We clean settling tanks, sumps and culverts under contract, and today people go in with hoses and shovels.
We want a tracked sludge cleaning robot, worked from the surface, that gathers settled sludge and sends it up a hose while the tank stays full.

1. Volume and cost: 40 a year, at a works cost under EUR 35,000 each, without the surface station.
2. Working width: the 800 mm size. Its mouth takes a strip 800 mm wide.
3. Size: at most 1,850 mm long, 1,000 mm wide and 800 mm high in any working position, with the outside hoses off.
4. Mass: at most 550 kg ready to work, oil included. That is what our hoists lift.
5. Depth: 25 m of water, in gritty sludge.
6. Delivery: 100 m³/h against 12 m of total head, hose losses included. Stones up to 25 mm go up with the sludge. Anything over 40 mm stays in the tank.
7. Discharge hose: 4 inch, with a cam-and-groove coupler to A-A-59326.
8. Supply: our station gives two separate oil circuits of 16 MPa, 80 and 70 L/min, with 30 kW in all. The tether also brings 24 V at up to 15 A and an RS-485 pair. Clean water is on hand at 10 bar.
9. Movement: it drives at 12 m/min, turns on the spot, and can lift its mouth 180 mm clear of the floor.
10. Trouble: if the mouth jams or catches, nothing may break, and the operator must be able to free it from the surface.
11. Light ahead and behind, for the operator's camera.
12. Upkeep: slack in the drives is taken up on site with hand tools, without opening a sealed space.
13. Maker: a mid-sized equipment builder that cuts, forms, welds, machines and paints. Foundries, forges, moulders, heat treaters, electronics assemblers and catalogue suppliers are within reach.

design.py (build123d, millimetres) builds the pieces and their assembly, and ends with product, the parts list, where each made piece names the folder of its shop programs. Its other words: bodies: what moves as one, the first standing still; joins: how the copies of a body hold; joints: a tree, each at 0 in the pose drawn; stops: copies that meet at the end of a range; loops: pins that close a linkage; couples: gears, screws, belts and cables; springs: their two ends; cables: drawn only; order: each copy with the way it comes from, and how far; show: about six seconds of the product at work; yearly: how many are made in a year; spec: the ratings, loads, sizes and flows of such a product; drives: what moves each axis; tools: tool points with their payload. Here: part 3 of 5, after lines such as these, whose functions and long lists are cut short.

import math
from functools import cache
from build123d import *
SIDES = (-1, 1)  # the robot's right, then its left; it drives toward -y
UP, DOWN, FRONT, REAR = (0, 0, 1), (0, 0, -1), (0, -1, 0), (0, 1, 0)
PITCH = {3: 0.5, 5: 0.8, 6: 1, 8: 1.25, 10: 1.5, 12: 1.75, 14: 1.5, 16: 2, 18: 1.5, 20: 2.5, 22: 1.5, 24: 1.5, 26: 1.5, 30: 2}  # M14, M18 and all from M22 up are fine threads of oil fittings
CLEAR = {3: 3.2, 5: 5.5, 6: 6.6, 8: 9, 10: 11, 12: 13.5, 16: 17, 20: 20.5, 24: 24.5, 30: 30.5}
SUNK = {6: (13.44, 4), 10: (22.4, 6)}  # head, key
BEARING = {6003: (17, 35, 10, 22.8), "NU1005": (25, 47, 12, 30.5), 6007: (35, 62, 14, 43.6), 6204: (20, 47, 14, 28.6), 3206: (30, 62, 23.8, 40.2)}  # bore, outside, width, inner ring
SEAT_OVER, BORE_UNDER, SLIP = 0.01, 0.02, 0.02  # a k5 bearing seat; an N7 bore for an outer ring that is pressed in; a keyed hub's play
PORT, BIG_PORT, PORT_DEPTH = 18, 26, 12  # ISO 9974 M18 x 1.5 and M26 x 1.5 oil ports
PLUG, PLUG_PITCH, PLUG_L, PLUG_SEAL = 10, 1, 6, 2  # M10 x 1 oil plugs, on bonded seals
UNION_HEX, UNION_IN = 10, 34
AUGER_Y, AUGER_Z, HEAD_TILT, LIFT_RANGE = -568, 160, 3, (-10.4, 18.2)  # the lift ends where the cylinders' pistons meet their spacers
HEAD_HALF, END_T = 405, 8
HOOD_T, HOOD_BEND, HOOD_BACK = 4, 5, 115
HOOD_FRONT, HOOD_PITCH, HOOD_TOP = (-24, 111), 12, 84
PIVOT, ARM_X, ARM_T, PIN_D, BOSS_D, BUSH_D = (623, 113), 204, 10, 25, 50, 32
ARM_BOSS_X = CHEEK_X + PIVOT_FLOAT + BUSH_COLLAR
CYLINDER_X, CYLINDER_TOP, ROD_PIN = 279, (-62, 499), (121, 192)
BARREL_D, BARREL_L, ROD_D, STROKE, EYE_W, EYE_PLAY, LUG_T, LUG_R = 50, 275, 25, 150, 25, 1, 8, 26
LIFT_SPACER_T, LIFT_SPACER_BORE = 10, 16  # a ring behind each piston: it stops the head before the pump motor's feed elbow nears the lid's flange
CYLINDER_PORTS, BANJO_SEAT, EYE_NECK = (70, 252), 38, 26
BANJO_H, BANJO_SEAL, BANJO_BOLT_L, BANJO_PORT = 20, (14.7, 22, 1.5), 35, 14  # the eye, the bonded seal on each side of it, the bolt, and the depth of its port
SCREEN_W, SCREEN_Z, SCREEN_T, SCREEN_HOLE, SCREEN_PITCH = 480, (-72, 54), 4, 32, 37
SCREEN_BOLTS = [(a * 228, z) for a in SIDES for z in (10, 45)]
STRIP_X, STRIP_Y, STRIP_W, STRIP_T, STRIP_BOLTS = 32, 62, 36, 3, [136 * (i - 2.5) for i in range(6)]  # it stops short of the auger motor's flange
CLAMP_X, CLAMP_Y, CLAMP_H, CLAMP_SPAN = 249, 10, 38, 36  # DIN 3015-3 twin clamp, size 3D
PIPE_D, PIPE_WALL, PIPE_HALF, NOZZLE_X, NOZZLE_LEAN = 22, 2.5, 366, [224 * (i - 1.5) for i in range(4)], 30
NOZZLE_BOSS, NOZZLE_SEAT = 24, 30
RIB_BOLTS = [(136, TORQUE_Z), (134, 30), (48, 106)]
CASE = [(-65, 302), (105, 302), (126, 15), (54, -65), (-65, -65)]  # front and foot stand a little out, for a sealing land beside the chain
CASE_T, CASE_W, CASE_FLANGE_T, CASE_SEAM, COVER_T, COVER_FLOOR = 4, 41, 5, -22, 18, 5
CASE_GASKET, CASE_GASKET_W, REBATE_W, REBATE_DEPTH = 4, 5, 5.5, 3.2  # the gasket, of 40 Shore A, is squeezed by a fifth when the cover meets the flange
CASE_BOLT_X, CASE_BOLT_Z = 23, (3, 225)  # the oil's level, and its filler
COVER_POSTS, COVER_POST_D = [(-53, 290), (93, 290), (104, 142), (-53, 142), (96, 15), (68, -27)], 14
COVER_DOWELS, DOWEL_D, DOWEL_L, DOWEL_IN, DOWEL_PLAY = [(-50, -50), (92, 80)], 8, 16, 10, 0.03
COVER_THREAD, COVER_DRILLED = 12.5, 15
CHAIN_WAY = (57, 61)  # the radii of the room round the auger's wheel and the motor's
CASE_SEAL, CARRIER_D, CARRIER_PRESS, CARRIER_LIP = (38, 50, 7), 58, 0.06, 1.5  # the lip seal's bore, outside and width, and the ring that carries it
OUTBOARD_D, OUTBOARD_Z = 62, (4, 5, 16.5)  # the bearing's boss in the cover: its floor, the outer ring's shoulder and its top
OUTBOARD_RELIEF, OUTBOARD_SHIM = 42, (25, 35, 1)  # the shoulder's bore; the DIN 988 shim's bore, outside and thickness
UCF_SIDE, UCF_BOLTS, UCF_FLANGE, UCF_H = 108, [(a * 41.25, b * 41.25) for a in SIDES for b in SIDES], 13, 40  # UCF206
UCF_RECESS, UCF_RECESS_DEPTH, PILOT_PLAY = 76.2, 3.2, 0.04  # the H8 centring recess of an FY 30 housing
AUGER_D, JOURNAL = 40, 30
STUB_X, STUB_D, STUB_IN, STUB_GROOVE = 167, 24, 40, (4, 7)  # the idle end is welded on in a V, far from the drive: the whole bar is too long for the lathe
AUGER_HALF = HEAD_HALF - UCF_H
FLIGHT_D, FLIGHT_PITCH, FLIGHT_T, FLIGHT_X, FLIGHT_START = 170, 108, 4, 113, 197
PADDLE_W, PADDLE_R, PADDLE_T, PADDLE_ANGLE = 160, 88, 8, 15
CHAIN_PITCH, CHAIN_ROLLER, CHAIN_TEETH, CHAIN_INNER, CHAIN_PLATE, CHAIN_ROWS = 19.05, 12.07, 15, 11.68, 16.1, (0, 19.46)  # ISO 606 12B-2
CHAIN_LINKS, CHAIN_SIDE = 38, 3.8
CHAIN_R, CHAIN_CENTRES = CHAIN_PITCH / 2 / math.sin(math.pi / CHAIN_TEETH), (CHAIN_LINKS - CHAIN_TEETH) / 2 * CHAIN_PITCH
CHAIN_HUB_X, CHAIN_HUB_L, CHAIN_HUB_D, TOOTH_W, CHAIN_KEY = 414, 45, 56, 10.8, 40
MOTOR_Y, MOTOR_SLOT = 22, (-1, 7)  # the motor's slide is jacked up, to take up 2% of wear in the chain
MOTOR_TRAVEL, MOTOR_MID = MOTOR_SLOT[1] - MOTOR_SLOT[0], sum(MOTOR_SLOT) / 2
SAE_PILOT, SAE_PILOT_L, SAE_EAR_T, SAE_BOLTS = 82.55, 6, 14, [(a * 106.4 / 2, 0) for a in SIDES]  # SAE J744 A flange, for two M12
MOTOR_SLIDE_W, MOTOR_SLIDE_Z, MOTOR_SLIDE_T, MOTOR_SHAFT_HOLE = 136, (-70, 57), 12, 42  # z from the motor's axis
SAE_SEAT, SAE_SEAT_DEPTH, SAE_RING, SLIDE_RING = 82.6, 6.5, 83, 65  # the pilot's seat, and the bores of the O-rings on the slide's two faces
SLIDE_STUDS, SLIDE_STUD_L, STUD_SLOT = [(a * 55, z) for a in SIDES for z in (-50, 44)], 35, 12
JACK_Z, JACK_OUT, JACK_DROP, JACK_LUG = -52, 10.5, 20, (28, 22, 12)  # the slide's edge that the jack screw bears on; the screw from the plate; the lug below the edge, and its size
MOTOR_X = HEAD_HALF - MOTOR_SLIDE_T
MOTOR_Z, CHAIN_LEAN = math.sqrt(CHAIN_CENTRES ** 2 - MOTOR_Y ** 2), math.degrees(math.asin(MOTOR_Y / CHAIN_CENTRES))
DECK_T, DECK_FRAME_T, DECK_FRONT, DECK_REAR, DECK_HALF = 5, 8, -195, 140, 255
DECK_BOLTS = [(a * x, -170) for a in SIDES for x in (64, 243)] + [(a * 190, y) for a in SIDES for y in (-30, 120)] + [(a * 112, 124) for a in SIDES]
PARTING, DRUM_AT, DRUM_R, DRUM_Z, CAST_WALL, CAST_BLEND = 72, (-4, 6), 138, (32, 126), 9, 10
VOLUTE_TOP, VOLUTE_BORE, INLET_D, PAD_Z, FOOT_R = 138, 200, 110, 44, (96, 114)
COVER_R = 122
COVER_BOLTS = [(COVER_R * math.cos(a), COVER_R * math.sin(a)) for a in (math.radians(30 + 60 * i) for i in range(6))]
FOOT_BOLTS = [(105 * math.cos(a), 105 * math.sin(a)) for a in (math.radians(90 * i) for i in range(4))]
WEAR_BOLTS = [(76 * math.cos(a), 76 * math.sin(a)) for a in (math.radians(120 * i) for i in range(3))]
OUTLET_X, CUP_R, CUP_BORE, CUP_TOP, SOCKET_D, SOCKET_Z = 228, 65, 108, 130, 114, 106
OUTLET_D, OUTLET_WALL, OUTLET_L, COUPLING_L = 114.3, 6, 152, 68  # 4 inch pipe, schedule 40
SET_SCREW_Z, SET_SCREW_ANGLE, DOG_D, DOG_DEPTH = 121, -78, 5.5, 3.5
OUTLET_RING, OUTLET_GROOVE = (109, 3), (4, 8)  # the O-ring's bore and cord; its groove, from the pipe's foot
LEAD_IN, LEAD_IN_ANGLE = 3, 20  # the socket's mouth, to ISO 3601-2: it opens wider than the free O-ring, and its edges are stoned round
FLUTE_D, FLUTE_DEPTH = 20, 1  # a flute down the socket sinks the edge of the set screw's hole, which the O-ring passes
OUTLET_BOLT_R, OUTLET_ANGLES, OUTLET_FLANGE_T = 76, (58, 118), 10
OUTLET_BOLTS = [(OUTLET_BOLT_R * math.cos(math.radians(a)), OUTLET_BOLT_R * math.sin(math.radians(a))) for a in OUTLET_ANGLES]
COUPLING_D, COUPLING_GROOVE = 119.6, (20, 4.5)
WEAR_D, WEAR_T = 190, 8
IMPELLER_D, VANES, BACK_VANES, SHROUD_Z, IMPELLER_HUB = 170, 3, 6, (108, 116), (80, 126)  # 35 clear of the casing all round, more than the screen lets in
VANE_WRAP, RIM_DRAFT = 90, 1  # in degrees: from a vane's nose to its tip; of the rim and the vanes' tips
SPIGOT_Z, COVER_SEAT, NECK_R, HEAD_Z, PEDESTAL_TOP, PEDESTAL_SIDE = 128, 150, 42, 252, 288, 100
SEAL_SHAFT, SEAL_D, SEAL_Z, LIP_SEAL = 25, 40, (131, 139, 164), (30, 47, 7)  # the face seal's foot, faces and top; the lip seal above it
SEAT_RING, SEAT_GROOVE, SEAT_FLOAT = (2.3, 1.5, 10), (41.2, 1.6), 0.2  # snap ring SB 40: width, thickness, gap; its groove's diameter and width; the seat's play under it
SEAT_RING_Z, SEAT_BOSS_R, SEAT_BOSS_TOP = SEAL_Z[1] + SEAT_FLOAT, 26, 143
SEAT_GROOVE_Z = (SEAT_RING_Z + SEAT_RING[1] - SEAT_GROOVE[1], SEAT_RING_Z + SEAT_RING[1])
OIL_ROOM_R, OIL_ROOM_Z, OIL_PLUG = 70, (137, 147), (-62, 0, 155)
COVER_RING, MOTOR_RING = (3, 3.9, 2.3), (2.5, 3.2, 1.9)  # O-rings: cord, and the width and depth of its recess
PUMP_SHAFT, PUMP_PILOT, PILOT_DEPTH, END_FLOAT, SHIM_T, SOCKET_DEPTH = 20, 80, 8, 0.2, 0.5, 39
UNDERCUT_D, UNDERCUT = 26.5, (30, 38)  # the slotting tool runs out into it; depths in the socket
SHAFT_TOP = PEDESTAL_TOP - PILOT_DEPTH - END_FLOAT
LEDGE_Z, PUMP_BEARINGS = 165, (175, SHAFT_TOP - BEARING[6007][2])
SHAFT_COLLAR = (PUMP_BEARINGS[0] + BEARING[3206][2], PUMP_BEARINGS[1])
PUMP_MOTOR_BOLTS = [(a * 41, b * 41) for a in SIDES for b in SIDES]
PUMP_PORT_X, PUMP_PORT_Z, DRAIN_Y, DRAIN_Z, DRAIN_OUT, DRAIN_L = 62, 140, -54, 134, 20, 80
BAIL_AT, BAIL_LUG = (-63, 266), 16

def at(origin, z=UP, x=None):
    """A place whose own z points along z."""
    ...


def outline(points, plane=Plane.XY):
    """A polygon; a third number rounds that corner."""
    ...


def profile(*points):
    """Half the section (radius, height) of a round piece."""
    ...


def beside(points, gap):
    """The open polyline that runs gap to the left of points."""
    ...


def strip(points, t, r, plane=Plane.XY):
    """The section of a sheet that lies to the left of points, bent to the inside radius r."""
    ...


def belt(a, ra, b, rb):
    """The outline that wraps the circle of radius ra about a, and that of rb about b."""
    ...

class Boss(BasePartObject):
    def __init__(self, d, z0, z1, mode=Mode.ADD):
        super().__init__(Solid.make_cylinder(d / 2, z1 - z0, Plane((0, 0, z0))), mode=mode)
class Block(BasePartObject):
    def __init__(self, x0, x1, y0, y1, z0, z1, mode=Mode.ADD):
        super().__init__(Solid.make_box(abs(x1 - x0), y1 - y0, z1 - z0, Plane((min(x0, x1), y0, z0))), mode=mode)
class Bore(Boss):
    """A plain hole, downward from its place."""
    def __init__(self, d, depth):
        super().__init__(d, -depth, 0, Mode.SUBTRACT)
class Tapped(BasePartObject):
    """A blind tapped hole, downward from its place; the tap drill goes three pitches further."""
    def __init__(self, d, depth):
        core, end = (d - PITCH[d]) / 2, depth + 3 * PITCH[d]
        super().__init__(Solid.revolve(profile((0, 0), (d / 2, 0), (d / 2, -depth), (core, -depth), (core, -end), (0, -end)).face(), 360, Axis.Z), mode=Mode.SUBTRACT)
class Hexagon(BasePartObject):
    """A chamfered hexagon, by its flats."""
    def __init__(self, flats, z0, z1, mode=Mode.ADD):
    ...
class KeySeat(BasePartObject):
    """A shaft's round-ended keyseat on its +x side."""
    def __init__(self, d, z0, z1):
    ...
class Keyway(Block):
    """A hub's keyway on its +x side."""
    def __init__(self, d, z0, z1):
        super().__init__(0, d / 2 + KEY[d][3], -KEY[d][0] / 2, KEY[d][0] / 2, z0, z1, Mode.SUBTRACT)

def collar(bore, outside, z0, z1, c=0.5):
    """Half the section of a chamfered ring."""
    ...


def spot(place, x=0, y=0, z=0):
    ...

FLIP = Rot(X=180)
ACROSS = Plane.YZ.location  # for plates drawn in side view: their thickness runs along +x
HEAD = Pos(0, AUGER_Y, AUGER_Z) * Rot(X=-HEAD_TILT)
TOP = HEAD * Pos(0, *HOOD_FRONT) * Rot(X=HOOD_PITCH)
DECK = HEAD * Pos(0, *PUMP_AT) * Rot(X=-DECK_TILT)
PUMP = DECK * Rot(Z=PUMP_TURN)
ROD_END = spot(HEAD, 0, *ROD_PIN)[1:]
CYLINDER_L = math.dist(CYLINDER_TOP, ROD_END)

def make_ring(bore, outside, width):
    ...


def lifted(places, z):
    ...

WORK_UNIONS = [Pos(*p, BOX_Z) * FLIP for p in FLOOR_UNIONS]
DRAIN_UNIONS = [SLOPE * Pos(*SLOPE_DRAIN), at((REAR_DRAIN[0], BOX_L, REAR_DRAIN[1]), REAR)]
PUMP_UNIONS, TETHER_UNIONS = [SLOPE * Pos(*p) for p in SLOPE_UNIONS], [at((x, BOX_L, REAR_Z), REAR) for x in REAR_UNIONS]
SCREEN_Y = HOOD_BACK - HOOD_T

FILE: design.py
# ---------------------------------------------------------------- chain case: drawn in side view, z toward the robot's middle
# It is an oil bath, filled to the lower plug. End plate, posts, walls and flange are welded and then machined: the flange's face, its dowel holes and the carrier's bore in one set-up.
# The carrier pilots the flange bearing and holds the lip seal, and the dowels place the cover's bearing, so all three lie in line.
# The case is welded to the hood with its cover on, round a dummy shaft; the left flange bearing is tightened last, where the auger puts it.
# Screws from the robot's side draw the cover down on the flange, metal to metal. Their heads lie on bonded seals.
CASE_FRONT = [(CASE[1][0] - CASE_T, CASE[1][1]), CASE[0], (CASE[0][0], CASE_SEAM)]
CASE_REAR = [(CASE[0][0], CASE_SEAM), CASE[4], CASE[3], CASE[2], CASE[1]]
CASE_HOLES = [at((CASE[0][0], z, CASE_W - CASE_BOLT_X), (-1, 0, 0), UP) for z in CASE_BOLT_Z]


def case_strip(line, width, holes=()):
    with BuildPart() as part:
        extrude(strip(line, CASE_T, HOOD_BEND), width)
        for hole in holes:
            with Locations(hole):
                Bore(PLUG, CASE_T)
    return part.part


@cache
def make_case_front():
    return case_strip([(CASE_FRONT[0][0] - 0.2, CASE[1][1]), *CASE_FRONT[1:]], CASE_W, CASE_HOLES)


@cache
def make_case_rear():
    return case_strip(CASE_REAR, CASE_W)


def case_outline(inset=0):
    loop = beside([CASE[1], CASE[0], CASE[4], CASE[3], CASE[2], CASE[1], CASE[0], CASE[4]], inset)[1:6]
    return outline([(*p, HOOD_BEND + CASE_T - inset) for p in loop[:4]] + [loop[4]])


def chain_way(inset=0):
    return belt((0, 0), CHAIN_WAY[0] - inset, (MOTOR_Y, MOTOR_Z + MOTOR_MID), CHAIN_WAY[1] - inset)


@cache
def make_case_flange(stock=0):
    """In one piece, on the walls and posts. stock is faced off once it is welded."""
    with BuildPart() as part:
        with BuildSketch(Plane.XY.offset(-stock)):
            add(case_outline())
            add(chain_way(), mode=Mode.SUBTRACT)
        extrude(amount=CASE_FLANGE_T + stock)
        with Locations(*COVER_POSTS):
            Hole(CLEAR[8] / 2)
        with Locations(*COVER_DOWELS):
            Hole((DOWEL_D + DOWEL_PLAY) / 2)
    return part.part


@cache
def make_case_cover():
    """Milled from plate. With the bearing in its boss the chain pulls between two bearings, and doesn't bend the auger."""
    (floor, shoulder, top), seat = OUTBOARD_Z, (BEARING["NU1005"][1] - BORE_UNDER) / 2
    with BuildPart() as part:
        extrude(case_outline(), COVER_T - REBATE_DEPTH)
        extrude(case_outline(REBATE_W), COVER_T)
        extrude(chain_way().moved(Pos(0, 0, COVER_FLOOR)), COVER_T, dir=UP, mode=Mode.SUBTRACT)
        Boss(OUTBOARD_D, 0, top)
        revolve(profile((0, shoulder), (seat, shoulder), (seat, top - 0.5), (seat + 0.5, top), (0, top)), Axis.Z, mode=Mode.SUBTRACT)
        Boss(OUTBOARD_RELIEF, floor, shoulder, Mode.SUBTRACT)
        with Locations(*[(*p, COVER_T) for p in COVER_POSTS]):
            Bore(8, COVER_THREAD)
            Bore(8 - PITCH[8], COVER_DRILLED)
        with Locations(*[(*p, COVER_T) for p in COVER_DOWELS]):
            Bore(DOWEL_D, DOWEL_IN)
            Bore(DOWEL_D - 0.2, DOWEL_IN + 2)
    return part.part


@cache
def make_case_gasket():
    with BuildPart() as part:
        extrude(case_outline(), CASE_GASKET)
        extrude(case_outline(CASE_GASKET_W), CASE_GASKET, mode=Mode.SUBTRACT)
    return part.part


def make_cover_post():
    """A tube round a cover screw, between end plate and flange."""
    return make_ring(CLEAR[8], COVER_POST_D, CASE_W)


@cache
def make_seal_carrier():
    """Pressed into the end plate with sealant. Its collar centres the flange bearing, and its lip backs the seal against the water."""
    neck, pilot, seat, lip = (CARRIER_D + CARRIER_PRESS) / 2, (UCF_RECESS - PILOT_PLAY) / 2, CASE_SEAL[1] / 2, CASE_SEAL[0] / 2 + 2
    top = END_T + UCF_RECESS_DEPTH - 0.2
    with BuildPart() as part:
        revolve(profile((lip, 0), (neck - 0.5, 0), (neck, 1), (neck, END_T), (pilot, END_T), (pilot, top - 0.5), (pilot - 0.5, top), (seat + 0.5, top), (seat, top - 1), (seat, CARRIER_LIP), (lip, CARRIER_LIP)), Axis.Z)
    return part.part


def slide_blank(stock=0):
    half, (low, high) = MOTOR_SLIDE_W / 2, MOTOR_SLIDE_Z
    right = [(22, JACK_Z, 8), (36, low, 8), (half, low, 10), (half, high, 10)]
    with BuildPart() as part:
        extrude(outline(right + [(-x, y, r) for x, y, r in right[::-1]], Plane.XY.offset(-stock)), MOTOR_SLIDE_T + 2 * stock)
        Hole(MOTOR_SHAFT_HOLE / 2)
    return part.part


STUD_SLOTS = [(x, y - MOTOR_MID) for x, y in SLIDE_STUDS]


@cache
def make_motor_slide():
    """The motor is screwed to z = 0; the other face is clamped on the end plate by four studs. Both seat metal to metal, over an O-ring, and the chain is set from outside."""
    with BuildPart() as part:
        add(slide_blank())
        Boss(SAE_SEAT, 0, SAE_SEAT_DEPTH, Mode.SUBTRACT)
        Boss(SAE_RING + 2 * MOTOR_RING[1], 0, MOTOR_RING[2], Mode.SUBTRACT)
        with Locations((0, 0, MOTOR_SLIDE_T - COVER_RING[2])):
            add(make_ring(SLIDE_RING, SLIDE_RING + 2 * COVER_RING[1], COVER_RING[2]), mode=Mode.SUBTRACT)
        with Locations(*SAE_BOLTS):
            Hole(6)
        with BuildSketch():
            with Locations(*STUD_SLOTS):
                SlotCenterToCenter(MOTOR_TRAVEL, STUD_SLOT, rotation=90)
        extrude(amount=MOTOR_SLIDE_T, mode=Mode.SUBTRACT)
    return part.part


@cache
def make_jack_lug():
    """On the end plate, under the slide. The head of its screw bears the chain's pull."""
    width, reach, t = JACK_LUG
    with BuildPart() as part:
        extrude(outline([(-JACK_OUT, -width / 2), (reach - JACK_OUT, -width / 2, 6), (reach - JACK_OUT, width / 2, 6), (-JACK_OUT, width / 2)]), t, dir=DOWN)
        Hole(5)
    return part.part


# ---------------------------------------------------------------- auger and its drive
CHAIN_END = CHAIN_HUB_X + CHAIN_HUB_L
OUTBOARD_X = CHAIN_END + OUTBOARD_SHIM[2]


@cache
def make_auger_shaft():
    """Solid, and one piece with its driven end, which lies toward +z."""
    r, journal, seat, idle, end = AUGER_D / 2, (JOURNAL - SLIP) / 2, (BEARING["NU1005"][0] + SEAT_OVER) / 2, -STUB_X, OUTBOARD_X + BEARING["NU1005"][2]
    with BuildPart() as part:
        revolve(profile((0, idle + STUB_IN + 1), (STUB_D / 2, idle + STUB_IN + 1), (STUB_D / 2, idle), (r - STUB_GROOVE[1], idle), (r, idle + STUB_GROOVE[0]), (r, AUGER_HALF - 1), (r - 1, AUGER_HALF), (journal, AUGER_HALF),
                        (journal, CHAIN_END - 1), (journal - 0.5, CHAIN_END - 0.5), (seat, CHAIN_END - 0.5), (seat, end - 1), (seat - 0.5, end), (0, end)), Axis.Z)
        KeySeat(JOURNAL, CHAIN_HUB_X + 2, CHAIN_HUB_X + 2 + CHAIN_KEY)
    return part.part


@cache
def make_idle_stub():
    r, journal, plug, end = AUGER_D / 2, (JOURNAL - SLIP) / 2, STUB_D / 2 - 0.05, HEAD_HALF - 1
    with BuildPart() as part:
        revolve(profile((0, STUB_X - STUB_IN), (plug - 1, STUB_X - STUB_IN), (plug, STUB_X - STUB_IN + 1), (plug, STUB_X), (r - STUB_GROOVE[1], STUB_X), (r, STUB_X + STUB_GROOVE[0]),
                        (r, AUGER_HALF - 1), (r - 1, AUGER_HALF), (journal, AUGER_HALF), (journal, end - 1), (journal - 1, end), (0, end)), Axis.Z)
    return part.part


def flight_face(radii, side):
    """Along a radius of a flight: how far its face lies from the mid-surface, measured along the axis."""
    return [(r, side * FLIGHT_T / 2 * math.hypot(1, FLIGHT_PITCH / math.tau / r)) for r in radii]


def flight(left):
    """Half a turn about z, of even thickness."""
    a, b = AUGER_D / 2 + 0.2, FLIGHT_D / 2
    radii = [a, a + 5, a + 12, a + 25, a + 42, b]
    with BuildPart() as part:
        with BuildSketch(Plane.XZ):
            with BuildLine():
                upper, lower = Spline(*flight_face(radii, 1)), Spline(*flight_face(radii, -1))
                Line(upper @ 0, lower @ 0)
                Line(upper @ 1, lower @ 1)
            make_face()
        sweep(path=Edge.make_helix(FLIGHT_PITCH, FLIGHT_PITCH / 2 - 0.1, (a + b) / 2, lefthand=left), is_frenet=True)
    return part.part


@cache
def make_left_hand_flight():
    return flight(True)


@cache
def make_right_hand_flight():
    return flight(False)


@cache
def make_paddle():
    with BuildPart() as part:
        extrude(outline([(-PADDLE_W / 2, AUGER_D / 2), (PADDLE_W / 2, AUGER_D / 2), (PADDLE_W / 2, PADDLE_R, 3), (-PADDLE_W / 2, PADDLE_R, 3)]), PADDLE_T)
    return part.part

@cache
def make_bearing_housing():
    with BuildPart() as part:
        with BuildSketch():
            RectangleRounded(UCF_SIDE, UCF_SIDE, 12)
        extrude(amount=UCF_FLANGE)
        fillet(part.faces().sort_by(Axis.Z)[-1].edges(), 2)
        with BuildSketch(Plane.XY.offset(UCF_FLANGE)):  # the web lies below the rim and the bolts' bosses
            RectangleRounded(UCF_SIDE - 12, UCF_SIDE - 12, 6)
            with Locations(*UCF_BOLTS):
                Circle(13, mode=Mode.SUBTRACT)
        extrude(amount=-2, mode=Mode.SUBTRACT)
        revolve(profile((0, UCF_FLANGE - 2), (42, UCF_FLANGE - 2), (39, 30, 5), (30, 30), (30, 27), (0, 27)), Axis.Z)
        Hole(20.4)
        Boss(UCF_RECESS, 0, UCF_RECESS_DEPTH, Mode.SUBTRACT)
        with Locations(*UCF_BOLTS):
            Hole(6)
        with Locations(at((0, 36, 20), (0, 1, 0.5))):
            Hexagon(8, 2, 10)
            Boss(6, 10, 16)
    return part.part


@cache
def make_bearing_insert():
    with BuildPart() as part:
        revolve(collar(JOURNAL, 40.4, 2, UCF_H), Axis.Z)
        with Locations(at((21, 0, UCF_H - 4.5), (1, 0, 0))):
            Bore(6, 7)
    return part.part


@cache
def make_sprocket_spacer(stock=0):
    """It is sealed to the shaft with retaining compound; the case's lip seal runs on it. stock is left for grinding."""
    with BuildPart() as part:
        revolve(collar(JOURNAL + 0.1, CASE_SEAL[0] + 2 * stock, 0, CHAIN_HUB_X - HEAD_HALF + 2), Axis.Z)
    return part.part


def tooth_outline():
    """ISO 606 teeth: a seat for each roller, and flanks about the next roller's centre."""
    step, seat = math.tau / CHAIN_TEETH, CHAIN_ROLLER / 2 + 0.1
    roller = lambda k: Vector(CHAIN_R * math.cos(k * step), CHAIN_R * math.sin(k * step))
    chord = (roller(1) - roller(0)).normalized()
    start, flank = roller(0) + chord * seat, CHAIN_PITCH - seat
    rising = [roller(1) + (start - roller(1)).normalized().rotate(Axis.Z, a) * flank for a in (0, 14, 28)]
    image = lambda p: Vector(p.X, -p.Y).rotate(Axis.Z, 360 / CHAIN_TEETH)
    falling = [image(p) for p in rising[::-1]]
    with BuildSketch() as sketch:
        with BuildLine():
            for k in range(CHAIN_TEETH):
                turned = lambda *points: [p.rotate(Axis.Z, k * 360 / CHAIN_TEETH) for p in points]
                ThreePointArc(*turned(Vector(start.X, -start.Y), Vector(CHAIN_R - seat, 0), start))
                ThreePointArc(*turned(*rising))
                Line(*turned(rising[-1], falling[0]))
                ThreePointArc(*turned(*falling))
        make_face()
    return sketch.sketch


@cache
def make_chain_sprocket():
    with BuildPart() as part:
        for row in CHAIN_ROWS:
            extrude(tooth_outline().moved(Pos(0, 0, CHAIN_HUB_L - row)), TOOTH_W, dir=DOWN)
        revolve(profile((0, 0), (CHAIN_HUB_D / 2 - 1, 0), (CHAIN_HUB_D / 2, 1), (CHAIN_HUB_D / 2, CHAIN_HUB_L - 1), (0, CHAIN_HUB_L - 1)), Axis.Z)
        revolve(profile((0, 0), (JOURNAL / 2 + 0.5, 0), (JOURNAL / 2, 0.5), (JOURNAL / 2, CHAIN_HUB_L), (0, CHAIN_HUB_L)), Axis.Z, mode=Mode.SUBTRACT)
        Keyway(JOURNAL, 0, CHAIN_HUB_L)
    return part.part


@cache
def make_chain():
    """The loop lies along y, from the auger's wheel to the motor's."""
    seated, between = (CHAIN_TEETH + 1) // 2, (CHAIN_LINKS - CHAIN_TEETH - 1) // 2
    bend = [(CHAIN_R * math.sin(a), CHAIN_R * math.cos(a)) for a in ((k - (seated - 1) / 2) * math.tau / CHAIN_TEETH for k in range(seated))]
    runs = [(a * bend[-1][0], CHAIN_CENTRES / 2 + CHAIN_PITCH * (k - (between - 1) / 2)) for a in SIDES for k in range(between)]
    with BuildPart() as part:
        for a, row in ((a, row) for a in SIDES for row in CHAIN_ROWS):
            with BuildSketch(Plane.XY.offset(a * CHAIN_INNER / 2 - row)):
                with Locations((0, CHAIN_CENTRES / 2)):
                    SlotCenterToCenter(CHAIN_CENTRES, 2 * CHAIN_R + CHAIN_PLATE, rotation=90)
                    SlotCenterToCenter(CHAIN_CENTRES, 2 * CHAIN_R - CHAIN_PLATE, rotation=90, mode=Mode.SUBTRACT)
            extrude(amount=a * CHAIN_SIDE)
        with Locations(*[(x, -y) for x, y in bend], *[(x, CHAIN_CENTRES + y) for x, y in bend], *runs):
            Boss(CHAIN_ROLLER, -CHAIN_ROWS[1] - CHAIN_INNER / 2, CHAIN_INNER / 2)
    return part.part


# ---------------------------------------------------------------- spray bar, along z, with its nozzles toward +x
@cache
def make_spray_pipe():
    with BuildPart() as part:
        Boss(PIPE_D, -PIPE_HALF, PIPE_HALF)
        Hole(PIPE_D / 2 - PIPE_WALL)
        with Locations(*[at((PIPE_D / 2, 0, z), (1, 0, 0)) for z in NOZZLE_X]):
            Bore(8, PIPE_D / 2)
    return part.part


@cache
def make_nozzle_boss():
    """From the pipe's axis, with a saddle for the pipe."""
    r = NOZZLE_BOSS / 2
    with BuildPart() as part:
        revolve(profile((5, 6), (r, 6), (r, 18), (r - 2, 20), (r - 2, NOZZLE_SEAT - 1), (r - 3, NOZZLE_SEAT), (5, NOZZLE_SEAT)), Axis.Z)
        Cylinder(PIPE_D / 2, 2 * PIPE_D, rotation=(0, 90, 0), mode=Mode.SUBTRACT)
    return part.part


@cache
def make_nozzle():
    with BuildPart() as part:
        revolve(profile((3, -9), (5, -9), (5, 0), (6, 0), (6, 12), (3.5, 22), (0.8, 22), (0.8, 16), (3, 12)), Axis.Z)
        Hexagon(13, 0, 12)
        Hole(0.8)
        Boss(6, -9, 12, Mode.SUBTRACT)
    return part.part


def pipe_end(length, inside):
    r = PIPE_D / 2 - PIPE_WALL - 0.1
    return profile((inside[0][0], -5), (r - 0.5, -5), (r, -4.5), (r, 0), (12, 0), (12, length - 1), (11, length), *inside[::-1])


@cache
def make_pipe_cap():
    with BuildPart() as part:
        revolve(pipe_end(8, [(0, 8)]), Axis.Z)
    return part.part


@cache
def make_pipe_inlet():
    with BuildPart() as part:
        revolve(pipe_end(20, [(6, 3), (8.25, 3), (8.25, 7), (PORT / 2, 7), (PORT / 2, 20)]), Axis.Z)
    return part.part


@cache
def make_water_elbow():
    """A forged swivel elbow with a crimped hose tail along x."""
    with BuildPart() as part:
        Boss(PORT, -10, 0)
        revolve(profile((0, 0), (12, 0), (12, 19, 5), (0, 19)), Axis.Z)
        with Locations(at((0, 0, 9), (1, 0, 0))):
            Boss(13, 9, 44)
            Boss(22, 44, 88)
    return part.part


@cache
def make_clamp_half():
    """Its parting is z = 0, its back lies toward +z."""
    with BuildPart() as part:
        Block(-15, 15, -33, 33, 0.4, CLAMP_H / 2)
        with Locations(*[at((0, a * CLAMP_SPAN / 2, 0), (1, 0, 0)) for a in SIDES]):
            Hole(PIPE_D / 2)
        with GridLocations(8, 64, 3, 2):  # the pockets between its ribs
            Block(-2.5, 2.5, -1.5, 1.5, 0, 3, Mode.SUBTRACT)
        Hole(CLEAR[8] / 2)
    return part.part


@cache
def make_clamp_plate():
    with BuildPart() as part:
        Block(-15, 15, -33, 33, 0, 2)
        Hole(CLEAR[8] / 2)
    return part.part


# ---------------------------------------------------------------- lift cylinders: from the pin along z, the pin along x, ports toward +y
def cylinder_eye():
    with BuildPart() as part:
        with Locations(at((0, 0, 0), (1, 0, 0))):
            Boss(42, -EYE_W / 2, EYE_W / 2)
            Hole(10.05)
    return part.part


@cache
def make_cylinder_barrel():
    """The maker fits the spacer ring in its cap end."""
    r, floor, bore = BARREL_D / 2, BARREL_L - 18 - 25 - STROKE, LIFT_SPACER_BORE / 2
    with BuildPart() as part:
        add(cylinder_eye())
        revolve(profile((0, 16), (12, 16), (12, 34), (r, 40, 6), (r, BARREL_L - 16), (r + 2, BARREL_L - 15), (r + 2, BARREL_L), (ROD_D / 2 + 0.05, BARREL_L), (ROD_D / 2 + 0.05, BARREL_L - 18),
                        (20, BARREL_L - 18), (20, floor + LIFT_SPACER_T), (bore, floor + LIFT_SPACER_T), (bore, floor), (0, floor)), Axis.Z)
        with Locations(*[at((0, BANJO_SEAT, z), REAR) for z in CYLINDER_PORTS]):
            Boss(24, r - 4 - BANJO_SEAT, 0)
        fillet(part.edges(Select.NEW).sort_by(Axis.Z)[0], 3)  # the bead round the cap end's port
        with Locations(*[at((0, BANJO_SEAT, z), REAR) for z in CYLINDER_PORTS]):
            Bore(14, BANJO_PORT)
    return part.part


ROD_OUT = 98


@cache
def make_cylinder_rod():
    piston = BARREL_L - 18 - 25 - STROKE + ROD_OUT
    with BuildPart() as part:
        Boss(ROD_D, piston, CYLINDER_L - EYE_NECK)
        Boss(39.9, piston, piston + 25)
    return part.part


@cache
def make_rod_eye():
    with BuildPart() as part:
        add(cylinder_eye())
        Boss(ROD_D - 0.1, -EYE_NECK, -16)
    return part.part


def on_end(x, y, z, out):
    """On the head, with z along the auger."""
    return HEAD * at((x, y, z), (out, 0, 0))


CASE_X = -HEAD_HALF - END_T
CASE_AT = HEAD * Pos(CASE_X - CASE_W, 0, 0) * ACROSS
COVER_AT = CASE_AT * Pos(0, 0, -CASE_FLANGE_T - COVER_T)
CASE_BOLTS = [CASE_AT * h for h in CASE_HOLES]
COVER_SCREWS = [on_end(-HEAD_HALF, y, z, 1) for y, z in COVER_POSTS]
ARMS = [HEAD * Pos(s * (ARM_X + ARM_T / 2) - ARM_T / 2, 0, 0) * ACROSS for s in SIDES]
ARM_BOSSES = [on_end(s * ARM_BOSS_X, *PIVOT, s) for s in SIDES]
SCREEN_SCREWS = [HEAD * at((x, SCREEN_Y - SCREEN_T, z), FRONT) for x, z in SCREEN_BOLTS]
SCREEN_NUTS = [HEAD * at((x, HOOD_BACK, z), REAR) for x, z in SCREEN_BOLTS]
STRIP_SCREWS = [TOP * Pos(STRIP_X + x, STRIP_Y, -HOOD_T) * FLIP for x in STRIP_BOLTS]
STRIP_NUTS = [TOP * Pos(STRIP_X + x, STRIP_Y, STRIP_T) for x in STRIP_BOLTS]
END_BOLTS = [on_end(HEAD_HALF + END_T, y, z, 1) for y, z in RIB_BOLTS]
UNITS = [on_end(s * HEAD_HALF, 0, 0, -s) * Rot(Z=-90 * s) for s in SIDES]
UNIT_STUDS, UNIT_SCREWS = ([on_end(x, y, z, 1) for y, z in UCF_BOLTS] for x in (-HEAD_HALF, HEAD_HALF + END_T))
UNIT_NUTS = [on_end(s * (HEAD_HALF - UCF_FLANGE), y, z, -s) for s in SIDES for y, z in UCF_BOLTS]
UNIT_SET_SCREWS = [u * at((JOURNAL / 2 - SLIP / 2 + 6, 0, UCF_H - 4.5), (1, 0, 0)) for u in UNITS]
AUGER_MOTOR = HEAD * at((-MOTOR_X, MOTOR_Y, MOTOR_Z), (-1, 0, 0), FRONT)
CHAIN_ENDS = [HEAD * at((-CHAIN_HUB_X, y, z), (-1, 0, 0), FRONT) * Rot(Z=CHAIN_LEAN) for y, z in ((0, 0), (MOTOR_Y, MOTOR_Z))]
CHAIN_WHEELS = [end * Rot(Z=a * 90 / CHAIN_TEETH) for a, end in zip(SIDES, CHAIN_ENDS)]  # a tooth of each points away from the other
MOTOR_SHAFT_END = CHAIN_END - 0.5 - MOTOR_X
MOTOR_SCREWS = [AUGER_MOTOR * Pos(x, y, -SAE_EAR_T) * FLIP for x, y in SAE_BOLTS]
MOTOR_STUDS = [AUGER_MOTOR * Pos(x, y, MOTOR_SLIDE_T) * FLIP for x, y in SLIDE_STUDS]
JACK = HEAD * Pos(JACK_OUT - HEAD_HALF, MOTOR_Y, MOTOR_Z + JACK_Z - JACK_DROP)


def flights(s):
    """Four half turns, from the middle outward."""
    angles = [math.radians(FLIGHT_START + 180 * i) for i in range(4)]
    return [HEAD * at((s * (FLIGHT_X + FLIGHT_PITCH / 2 * i), 0, 0), (s, 0, 0), (0, -math.cos(a), math.sin(a))) for i, a in enumerate(angles)]


PADDLE = HEAD * Rot(X=PADDLE_ANGLE - 90) * Pos(0, 0, -PADDLE_T / 2)
CLAMPS = [TOP * Pos(s * CLAMP_X, CLAMP_Y, CLAMP_H / 2) for s in SIDES]
PIPE = TOP * Pos(0, CLAMP_Y - CLAMP_SPAN / 2, CLAMP_H / 2) * Rot(X=HEAD_TILT - HOOD_PITCH - NOZZLE_LEAN) * at((0, 0, 0), (1, 0, 0), DOWN)
NOZZLE_BOSSES = [PIPE * at((0, 0, z), (1, 0, 0), UP) for z in NOZZLE_X]
WATER_ELBOW = PIPE * Pos(0, 0, PIPE_HALF + 20) * Rot(Z=138)
CYLINDERS = [at((s * CYLINDER_X, *CYLINDER_TOP), (0, ROD_END[0] - CYLINDER_TOP[0], ROD_END[1] - CYLINDER_TOP[1]), (1, 0, 0)) for s in SIDES]
LUG_HALF = EYE_W / 2 + EYE_PLAY + LUG_T
CYLINDER_BOLTS = [at((s * (CYLINDER_X + LUG_HALF), *p), (s, 0, 0)) for s in SIDES for p in (CYLINDER_TOP, ROD_END)]
CYLINDER_WASHERS = [p * Pos(0, 0, -2 * LUG_HALF) * FLIP for p in CYLINDER_BOLTS]
CYLINDER_NUTS = lifted(CYLINDER_WASHERS, 3)
BANJO_TURNS = (9, 82, 24, 166)  # from along the rod; the last points rearward, clear of the discharge hose's coupler
BANJOS = [c * at((0, BANJO_SEAT + BANJO_SEAL[2], z), REAR, UP) * Rot(Z=a) for (c, z), a in zip(((c, z) for c in CYLINDERS for z in CYLINDER_PORTS), BANJO_TURNS)]


# ================================================================ pump
DRAFT = math.tan(math.radians(1.5))


def volute_outside(stock=0):
    """Drum, throat and outlet cup, drafted from the parting; stock is added where it is machined."""
    (z0, z1), top, cup = DRUM_Z, VOLUTE_TOP + stock, CUP_TOP + stock
    lean = lambda r, z: (r - DRAFT * abs(z - PARTING), z)
    throat = [(100, -40), (OUTLET_X, -46), (OUTLET_X + 10, 52), (49, 130)]
    boss, cup_boss = (Solid.revolve(profile((0, PARTING - 10), (16.6, PARTING - 10, 5), (17, PARTING), lean(17, z), (0, z)).face(), 360, Axis.Z) for z in (top, cup))
    with BuildPart() as part:
        with BuildPart() as duct:
            for z in (36, 118):
                extrude(outline(throat, Plane.XY.offset(PARTING)), z - PARTING, taper=1.5)
            fillet(duct.edges().group_by(Axis.Z)[0].filter_by(lambda e: e.length > 120), 16)
            fillet(duct.edges().group_by(Axis.Z)[-1].filter_by(lambda e: e.length > 120), 8)
        with BuildPart():
            with Locations(DRUM_AT):
                add(Solid.revolve(profile((0, z0), (*lean(DRUM_R, z0), 18), (DRUM_R, PARTING), (*lean(DRUM_R, z1), 12), (0, z1)).face(), 360, Axis.Z))
            with Locations(*COVER_BOLTS[1:4]):
                add(boss)
        fillet(part.edges(Select.NEW), CAST_BLEND)
        with BuildSketch(Plane.XZ, mode=Mode.PRIVATE) as bowl:
            with BuildLine():
                RadiusArc((0, PARTING - CUP_R), (CUP_R, PARTING), -CUP_R)
                Polyline((CUP_R, PARTING), lean(CUP_R, cup), (0, cup), (0, PARTING - CUP_R))
            make_face()
        with Locations((OUTLET_X, 0)):
            add(Solid.revolve(bowl.sketch.face(), 360, Axis.Z))
        fillet(part.edges(Select.NEW), CAST_BLEND)
        revolve(profile((FOOT_R[0], z0 + 2), (FOOT_R[0] + 1, -stock), (FOOT_R[1] - 1, -stock), (FOOT_R[1], z0 + 12), (FOOT_R[0], z0 + 12)), Axis.Z)
        fillet(part.edges(Select.NEW), 4)
        for bolt in COVER_BOLTS[4:]:  # the two bosses that stand out of the drum are blended into it
            with Locations(bolt):
                add(boss)
            fillet(part.edges(Select.NEW), 6)
        revolve(profile((0, z1 - 16), (117, z1 - 16), (116.2, top), (0, top)), Axis.Z)
        with Locations(COVER_BOLTS[0]):  # the boss over the throat
            add(boss)
        with Locations((OUTLET_X, 0)):
            add(Solid.revolve(profile((0, PARTING - 3), (CUP_R - 1, PARTING - 3), (CUP_R + 1.2, PARTING), (CUP_R - 1, PARTING + 3), (0, PARTING + 3)).face(), 360, Axis.Z))  # the ridge on the parting
            with Locations(*OUTLET_BOLTS):
                add(cup_boss)
        for z in (-4, 4):
            extrude(outline([(70, -92), (OUTLET_X - 24, -56), (OUTLET_X - 24, 0), (70, 0)], Plane.XY.offset(PARTING)), z, taper=12)
    return part.part


def volute_inside(stock=0):
    """The water's room; with stock it is the core."""
    (z0, z1), r, cup = (DRUM_Z[0] + CAST_WALL, DRUM_Z[1] - CAST_WALL - 1), DRUM_R - CAST_WALL, CUP_BORE / 2
    with BuildPart() as part:
        with Locations(DRUM_AT):
            add(Solid.revolve(profile((0, z0), (r - 1, z0, 10), (r, PARTING), (r - 1, z1, 6), (0, z1)).face(), 360, Axis.Z))
        revolve(profile((0, z0 - 1), (WEAR_D / 2 + 5, z0 - 1), (WEAR_D / 2 + 5, z0), (WEAR_D / 2 + 1, z0, 3), (WEAR_D / 2, PAD_Z + stock), (0, PAD_Z + stock)), Axis.Z, mode=Mode.SUBTRACT)
        Boss(VOLUTE_BORE - 2 * stock, z1 - 6, VOLUTE_TOP + stock)
        Boss(INLET_D, DRUM_Z[0], PARTING)
        with BuildPart() as duct:
            extrude(outline([(100, -30), (OUTLET_X, -36), (OUTLET_X + 6, 43), (47, 119)], Plane.XY.offset(45)), SOCKET_Z - 47)
            fillet(duct.edges().filter_by(lambda e: e.length > 120), 7)
        with Locations((OUTLET_X, 0)):
            add(Solid.revolve(profile((0, PARTING - cup), (cup, PARTING - cup, cup - 0.5), (cup, CUP_TOP + stock), (0, CUP_TOP + stock)).face(), 360, Axis.Z))
    return part.part


SET_SCREW = Rot(Z=SET_SCREW_ANGLE) * at((0, 0, SET_SCREW_Z), (1, 0, 0))  # from the outlet's axis
DOG_R = SOCKET_D / 2 - DOG_DEPTH
FLUTE_END = Pos(OUTLET_X, 0) * SET_SCREW * Pos(0, 0, (SOCKET_D - FLUTE_D) / 2 + FLUTE_DEPTH)
MOUTH_R = SOCKET_D / 2 + LEAD_IN * math.tan(math.radians(LEAD_IN_ANGLE))


@cache
def make_volute():
    with BuildPart() as part:
        add(volute_outside())
        add(volute_inside(), mode=Mode.SUBTRACT)
        with Locations((0, 0, VOLUTE_TOP)):
            Bore(VOLUTE_BORE + 2 * COVER_RING[1], COVER_RING[2])
        with Locations((OUTLET_X, 0, CUP_TOP)):
            Bore(SOCKET_D, CUP_TOP - SOCKET_Z)
            Cone(SOCKET_D / 2, MOUTH_R, LEAD_IN, align=(Align.CENTER, Align.CENTER, Align.MAX), mode=Mode.SUBTRACT)
            with Locations(*OUTLET_BOLTS):
                Tapped(10, 18)
        with Locations(*[(x, y, VOLUTE_TOP) for x, y in COVER_BOLTS]):
            Tapped(8, 14)
        with Locations(*[Pos(*p) * FLIP for p in FOOT_BOLTS]):
            Tapped(8, 18)
        with Locations(*[(x, y, PAD_Z) for x, y in WEAR_BOLTS]):
            Bore(6, PAD_Z - DRUM_Z[0])
        with Locations(Pos(OUTLET_X, 0) * SET_SCREW * Pos(0, 0, CUP_R)):
            Bore(8, 12)
        with Locations(spot(FLUTE_END)):
            Sphere(FLUTE_D / 2, mode=Mode.SUBTRACT)
            Boss(FLUTE_D, 0, CUP_TOP - SET_SCREW_Z, Mode.SUBTRACT)
    return part.part


@cache
def make_wear_plate():
    with BuildPart() as part:
        Boss(WEAR_D, 0, WEAR_T)
        Hole(INLET_D / 2)
        with Locations(*[(x, y, WEAR_T) for x, y in WEAR_BOLTS]):
            CounterSinkHole(CLEAR[6] / 2, SUNK[6][0] / 2, counter_sink_angle=90)
    return part.part


VANE_Z = PAD_Z + WEAR_T + 1


def impeller_blank(stock=0):
    """Semi-open, with backward-curved vanes that run out to the shroud's rim; it turns clockwise, seen from the motor. The back vanes cut the thrust, and keep grit from the seal."""
    (z0, z1), r = SHROUD_Z, IMPELLER_D / 2
    polar = lambda radius, a: (radius * math.cos(math.radians(a)), radius * math.sin(math.radians(a)))
    with BuildPart() as vane:
        for z, t in ((VANE_Z - stock, 8), (z0 + 2, 12)):
            with BuildSketch(Plane.XY.offset(z)):
                with BuildLine(mode=Mode.PRIVATE) as curve:
                    ThreePointArc(polar(44, 0), polar(57, 42), polar(r - 3, VANE_WRAP))
                SlotArc(curve.edge(), t)
        loft(ruled=True)
    with BuildPart() as part:
        low, high = IMPELLER_HUB[0] - stock, IMPELLER_HUB[1] + stock
        revolve(profile((0, low), (21, low), (23, z0, 6), (r + 12, z0), (r + 12, z1), (22, z1, 3), (21.7, high), (0, high)), Axis.Z)
        with PolarLocations(0, VANES):
            add(vane.part)
        fillet(part.edges(Select.NEW), 3)
        revolve(profile((0, 0), (r - z1 * math.tan(math.radians(RIM_DRAFT)), 0), (r, z1), (r, high), (0, high)), Axis.Z, mode=Mode.INTERSECT)
        with BuildSketch(Plane.XY.offset(z1)):
            with PolarLocations((r + 28) / 2, BACK_VANES):
                SlotOverall(r - 34, 8)
        extrude(amount=high - z1, taper=2)
        fillet(part.edges().filter_by_position(Axis.Z, z1 - 0.01, z1 + 0.01).filter_by(lambda e: e.length < r), 2)
    return part.part


@cache
def make_impeller():  # hardened against the grit
    with BuildPart() as part:
        add(impeller_blank())
        Hole(PUMP_SHAFT / 2)
        Keyway(PUMP_SHAFT, *IMPELLER_HUB)
    return part.part


def cover_outline():
    with BuildSketch() as sketch:
        RegularPolygon(COVER_R + 14 / math.cos(math.radians(30)), 6, rotation=30)
        fillet(vertices(), 14)
    return sketch.sketch


def flange_outline():
    half = PEDESTAL_SIDE / 2
    return outline([(half, -half, 8), (half, half, 8), (0, half + 1.4), (-half, half, 8), (-half, -half, 8), (0, -half - 1.4)])


def pedestal_blank():
    """Cover, bearing neck and motor flange. It is cast lying, parted on the plane x = 0."""
    spigot = (VOLUTE_BORE - 0.1) / 2
    with BuildPart() as part:
        for z, r in ((VOLUTE_TOP, 150), (COVER_SEAT, 150), (COVER_SEAT + 10, 40)):
            with BuildSketch(Plane.XY.offset(z)):
                RegularPolygon(r, 6, rotation=30)
        loft(ruled=True)
        extrude(cover_outline().moved(Pos(0, 0, SPIGOT_Z)), 50, mode=Mode.INTERSECT)
        revolve(profile((0, SPIGOT_Z), (spigot - 1, SPIGOT_Z), (spigot, SPIGOT_Z + 1), (spigot, VOLUTE_TOP), (0, VOLUTE_TOP)), Axis.Z)
        revolve(profile((0, COVER_SEAT), (NECK_R + 22, COVER_SEAT), (NECK_R + 22, COVER_SEAT + 5), (NECK_R, COVER_SEAT + 16, 10), (NECK_R, HEAD_Z + 4), (0, HEAD_Z + 4)), Axis.Z)
        with BuildPart():
            extrude(flange_outline().moved(Pos(0, 0, HEAD_Z - 6)), PEDESTAL_TOP - HEAD_Z + 6)
            revolve(profile((0, HEAD_Z - 6), (80, HEAD_Z + 5), (80, PEDESTAL_TOP), (0, PEDESTAL_TOP)), Axis.Z, mode=Mode.INTERSECT)
        fillet(part.edges(Select.NEW), 5)
        for a in SIDES:
            extrude(outline([(-100, COVER_SEAT), (100, COVER_SEAT), (100, COVER_SEAT + 8), (NECK_R - 6, 204), (6 - NECK_R, 204), (-100, COVER_SEAT + 8)], Plane.YZ), a * 5, taper=6)
            with BuildSketch(Plane.YZ):
                with Locations((BAIL_AT[0] + 10, BAIL_AT[1])):
                    SlotCenterToCenter(20, 22)
            extrude(amount=a * BAIL_LUG / 2, taper=2)
    return part.part


PEDESTAL_BORES = [(PUMP_PILOT + 2 * MOTOR_RING[1], PEDESTAL_TOP - MOTOR_RING[2]), (PUMP_PILOT, PEDESTAL_TOP - PILOT_DEPTH), (BEARING[3206][1], LEDGE_Z), (54, SEAT_BOSS_TOP), (SEAL_D, SEAL_Z[0]), (34, SPIGOT_Z)]  # each from the top down


def oil_room():
    """Cored round the face seal, which runs in its 0.2 litres of oil whether the pump is wet or dry."""
    (low, high), boss = OIL_ROOM_Z, SEAT_BOSS_TOP + 2.5  # the seat's boss is cast high, and faced
    with BuildPart() as part:
        revolve(profile((0, boss), (SEAT_BOSS_R, boss, 2), (SEAT_BOSS_R + 0.5, low - 0.5, 3), (OIL_ROOM_R, low + 0.5, 3), (OIL_ROOM_R, high, 3), (46, high + 1, 6), (22, high + 14, 3), (0, high + 15)), Axis.Z)
    return part.part


@cache
def make_pedestal():
    with BuildPart() as part:
        add(pedestal_blank())
        add(oil_room(), mode=Mode.SUBTRACT)
        for d, z in PEDESTAL_BORES:
            Boss(d, z, PEDESTAL_TOP, Mode.SUBTRACT)
        Boss(SEAT_GROOVE[0], *SEAT_GROOVE_Z, Mode.SUBTRACT)
        with Locations(OIL_PLUG):
            Bore(PLUG, 10)
            Boss(22, 0, 8, Mode.SUBTRACT)
        with Locations(*[(x, y, COVER_SEAT) for x, y in COVER_BOLTS]):
            Bore(CLEAR[8], COVER_SEAT - VOLUTE_TOP)
            Boss(20, 0, 6, Mode.SUBTRACT)
        with Locations(*[(x, y, PEDESTAL_TOP) for x, y in PUMP_MOTOR_BOLTS]):
            Tapped(8, 17)
        with Locations(at((BAIL_LUG / 2, *BAIL_AT), (1, 0, 0))):
            Bore(CLEAR[6], BAIL_LUG)
    return part.part


IMPELLER_KEY_Z, MOTOR_KEY_Z, PUMP_KEY = IMPELLER_HUB[0] + 6, SHAFT_TOP - 33, 32


@cache
def make_pump_shaft():
    """The motor's shaft goes into the keyed socket in its top."""
    small, seal, low, high = (PUMP_SHAFT - SLIP) / 2, SEAL_SHAFT / 2, *((BEARING[n][0] + SEAT_OVER) / 2 for n in (3206, 6007))
    z0, shoulder, (c0, c1) = IMPELLER_HUB[0] + 1, IMPELLER_HUB[1] + SHIM_T, SHAFT_COLLAR
    with BuildPart() as part:
        revolve(profile((0, z0), (small - 1, z0), (small, z0 + 1), (small, shoulder), (seal - 0.5, shoulder), (seal, shoulder + 2), (seal, SEAL_Z[2]), (low - 0.5, SEAL_Z[2]), (low, SEAL_Z[2] + 1.5), (low, c0),
                        (19.5, c0), (19.5, c1), (high, c1), (high, SHAFT_TOP - 1), (high - 0.5, SHAFT_TOP), (0, SHAFT_TOP)), Axis.Z)
        KeySeat(PUMP_SHAFT, IMPELLER_KEY_Z, IMPELLER_KEY_Z + PUMP_KEY)
        with Locations(Pos(0, 0, z0) * FLIP):
            Tapped(8, 19)
        with Locations((0, 0, SHAFT_TOP)):
            Bore(PUMP_SHAFT - 1, SOCKET_DEPTH)
            Bore(PUMP_SHAFT, UNDERCUT[0])
            Boss(UNDERCUT_D, -UNDERCUT[1], -UNDERCUT[0], Mode.SUBTRACT)
        Keyway(PUMP_SHAFT, SHAFT_TOP - UNDERCUT[0], SHAFT_TOP)
    return part.part


@cache
def make_bearing_spacer():
    with BuildPart() as part:
        revolve(collar(54, BEARING[3206][1] - 0.2, *SHAFT_COLLAR), Axis.Z)
    return part.part


@cache
def make_bearing_ring():
    """Bedded in sealant under the lower bearing, it carries the lip seal that shuts the oil room."""
    with BuildPart() as part:
        revolve(collar(LIP_SEAL[1], BEARING[3206][1] - 0.05, LEDGE_Z, PUMP_BEARINGS[0]), Axis.Z)
    return part.part


@cache
def make_seal_head():
    with BuildPart() as part:
        revolve(profile((SEAL_SHAFT / 2, SEAL_Z[1]), (17, SEAL_Z[1]), (17, SEAL_Z[1] + 4), (SEAL_D / 2, SEAL_Z[1] + 6), (SEAL_D / 2, SEAL_Z[2]), (SEAL_SHAFT / 2, SEAL_Z[2])), Axis.Z)
    return part.part


@cache
def make_seat_ring():
    """It holds the face seal's seat down against the water under it."""
    (width, t, gap), d = SEAT_RING, SEAT_GROOVE[0]
    with BuildPart() as part:
        add(make_ring(d - 2 * width, d, t))
        Block(-gap / 2, gap / 2, 0, d, 0, t, Mode.SUBTRACT)
    return part.part


PUMP_PORTS = [at((a * PUMP_PORT_X, 0, PUMP_PORT_Z), (a, 0, 0), (0, -0.2, -1)) for a in SIDES]
DRAIN_PORT = at((0, DRAIN_Y, DRAIN_Z), FRONT, DOWN)


@cache
def make_pump_motor():
    with BuildPart() as part:
        with BuildSketch():
            RectangleRounded(PEDESTAL_SIDE, PEDESTAL_SIDE, 9)
        extrude(amount=16)
        Boss(PUMP_PILOT - 0.05, -PILOT_DEPTH, 0)
        for z, side, r in ((16, 94, 42), (60, 92, 42), (118, 86, 40)):
            with BuildSketch(Plane.XY.offset(z)):
                RectangleRounded(side, side, r)
        loft()
        for a in (0, 90):
            extrude(outline([(-49, 16), (49, 16), (46, 120), (-46, 120)], Plane.XZ.rotated((0, 0, a))), 9, both=True)
        revolve(profile((0, 116), (48, 116), (51, 120), (51, 150, 8), (30, 160, 20), (0, 160)), Axis.Z)
        Boss(22, 158, 164)  # the plug in the middle of its port cover
        extrude(outline([(-24, 112, 3), (24, 112, 3), (24, 153, 18), (-24, 153, 18)], Plane.XZ.offset(-DRAIN_Y)), 20, dir=REAR)  # the arched pad round the drain port
        for port, places in ((BIG_PORT, PUMP_PORTS), (PORT, [DRAIN_PORT])):
            with Locations(*places):
                Boss(port + 13, -24, 0)
                Bore(port, PORT_DEPTH)
        with Locations(*[(a * 32, b * 16) for a in SIDES for b in SIDES]):
            Boss(20, 145, 163)
            Hexagon(14, 163, 170)
        with Locations(*[(x, y, 16) for x, y in PUMP_MOTOR_BOLTS]):
            Bore(CLEAR[8], 16)
        Boss(28.2, -PILOT_DEPTH, 30, Mode.SUBTRACT)
        Boss(54, -PILOT_DEPTH, 3 - PILOT_DEPTH, Mode.SUBTRACT)
    return part.part


@cache
def make_pump_motor_shaft():
    with BuildPart() as part:
        Boss(PUMP_SHAFT - SLIP, MOTOR_KEY_Z - 2, PEDESTAL_TOP)
        Boss(28, SHAFT_TOP + 2, PEDESTAL_TOP + 29.8)
        KeySeat(PUMP_SHAFT, MOTOR_KEY_Z, MOTOR_KEY_Z + PUMP_KEY)
    return part.part


@cache
def make_bail():
    """It hangs from its pin, which lies along x."""
    x = BAIL_LUG / 2 + 2.5
    with BuildPart() as part:
        with BuildLine(Plane.XZ) as path:
            FilletPolyline((-x, -5), (-x, -14), (-44, -58), (44, -58), (x, -14), (x, -5), radius=6)
        with BuildSketch(Plane.XY.offset(-5)):
            with Locations((-x, 0)):
                Circle(2.4)
        sweep(path=path.line)
        with Locations(*[at((a * x, 0, 0), (1, 0, 0)) for a in SIDES]):
            Boss(15, -2.5, 2.5)
            Boss(CLEAR[6], -2.5, 2.5, Mode.SUBTRACT)
    return part.part

@cache
def make_outlet_tube():
    """Its turned foot carries an O-ring, and a hole for the dog of the set screw."""
    foot, (g0, g1) = SOCKET_D - 0.1, OUTLET_GROOVE
    with BuildPart() as part:
        Boss(foot, 0, OUTLET_L)
        chamfer(part.edges().sort_by(Axis.Z)[0], 1)
        Boss(OUTLET_D, CUP_TOP - SOCKET_Z, OUTLET_L)
        Hole(OUTLET_D / 2 - OUTLET_WALL)
        with Locations((0, 0, g0)):
            add(make_ring(OUTLET_RING[0], OUTLET_D, g1 - g0), mode=Mode.SUBTRACT)
        with Locations(Pos(0, 0, -SOCKET_Z) * SET_SCREW):
            Boss(DOG_D, DOG_R, CUP_R, Mode.SUBTRACT)
    return part.part


@cache
def make_outlet_flange():
    first, last, r = OUTLET_ANGLES[0] - 10, OUTLET_ANGLES[1] + 10, OUTLET_BOLT_R + 16
    with BuildPart() as part:
        revolve(outline([(OUTLET_D / 2, 0), (r, 0), (r, OUTLET_FLANGE_T), (OUTLET_D / 2, OUTLET_FLANGE_T)], Plane.XZ.rotated((0, 0, first))), Axis.Z, last - first)
        fillet(part.edges().filter_by(Axis.Z).sort_by_distance((0, 0, 0))[-2:], 12)
        with Locations(*OUTLET_BOLTS):
            Hole(CLEAR[10] / 2)
    return part.part


@cache
def make_outlet_coupling():
    """Its nose is a 4 inch cam-and-groove adaptor to A-A-59326, with a round groove for the cams."""
    r, top, socket, (width, depth) = COUPLING_D / 2, COUPLING_L - 10, OUTLET_D / 2 + 0.15, COUPLING_GROOVE
    with BuildPart() as part:
        with BuildSketch(Plane.XZ):
            with BuildLine():
                Polyline((r, top - 11), (r, top - 2), (r - 2, top), (52, top), (51, top - 1), (51, 0), (socket, 0), (socket, -10), (r + 1, -10), (r + 1, 6), (r, 7), (r, top - 11 - width))
                ThreePointArc((r, top - 11 - width), (r - depth, top - 11 - width / 2), (r, top - 11))
            make_face()
        revolve(axis=Axis.Z)
    return part.part


def in_pump(z, x=0, y=0):
    return PUMP * Pos(x, y, z)


PUMP_MOTOR = in_pump(PEDESTAL_TOP)
DRAIN_VALVE = PUMP_MOTOR * DRAIN_PORT
BAIL = in_pump(BAIL_AT[1], 0, BAIL_AT[0])
BAIL_BOLT = BAIL * at((BAIL_LUG / 2 + 5, 0, 0), (1, 0, 0))
OUTLET_SCREW = in_pump(0, OUTLET_X) * SET_SCREW * Pos(0, 0, DOG_R + 12)
OUTLET_SCREWS = [in_pump(CUP_TOP + OUTLET_FLANGE_T, OUTLET_X + x, y) for x, y in OUTLET_BOLTS]
OIL_PLUGS = [*CASE_BOLTS, PUMP * Pos(OIL_PLUG)]
DECK_SCREWS = [DECK * Pos(*p) for p in DECK_BOLTS]
PUMP_FOOT_SCREWS = [in_pump(-DECK_T, *p) * FLIP for p in FOOT_BOLTS]

# ---------------------------------------------------------------- hose ends
SLOPE_ELBOWS = [u * Pos(0, 0, UNION_HEX) * Rot(Z=a) for u, a in zip([*PUMP_UNIONS, DRAIN_UNIONS[0]], (-106, -65, -95))]
FLOOR_ELBOWS = [u * Pos(0, 0, UNION_HEX) * Rot(Z=90 if i // 2 in (1, 2) else -90) for i, u in enumerate(WORK_UNIONS)]  # those of auger and lift point forward
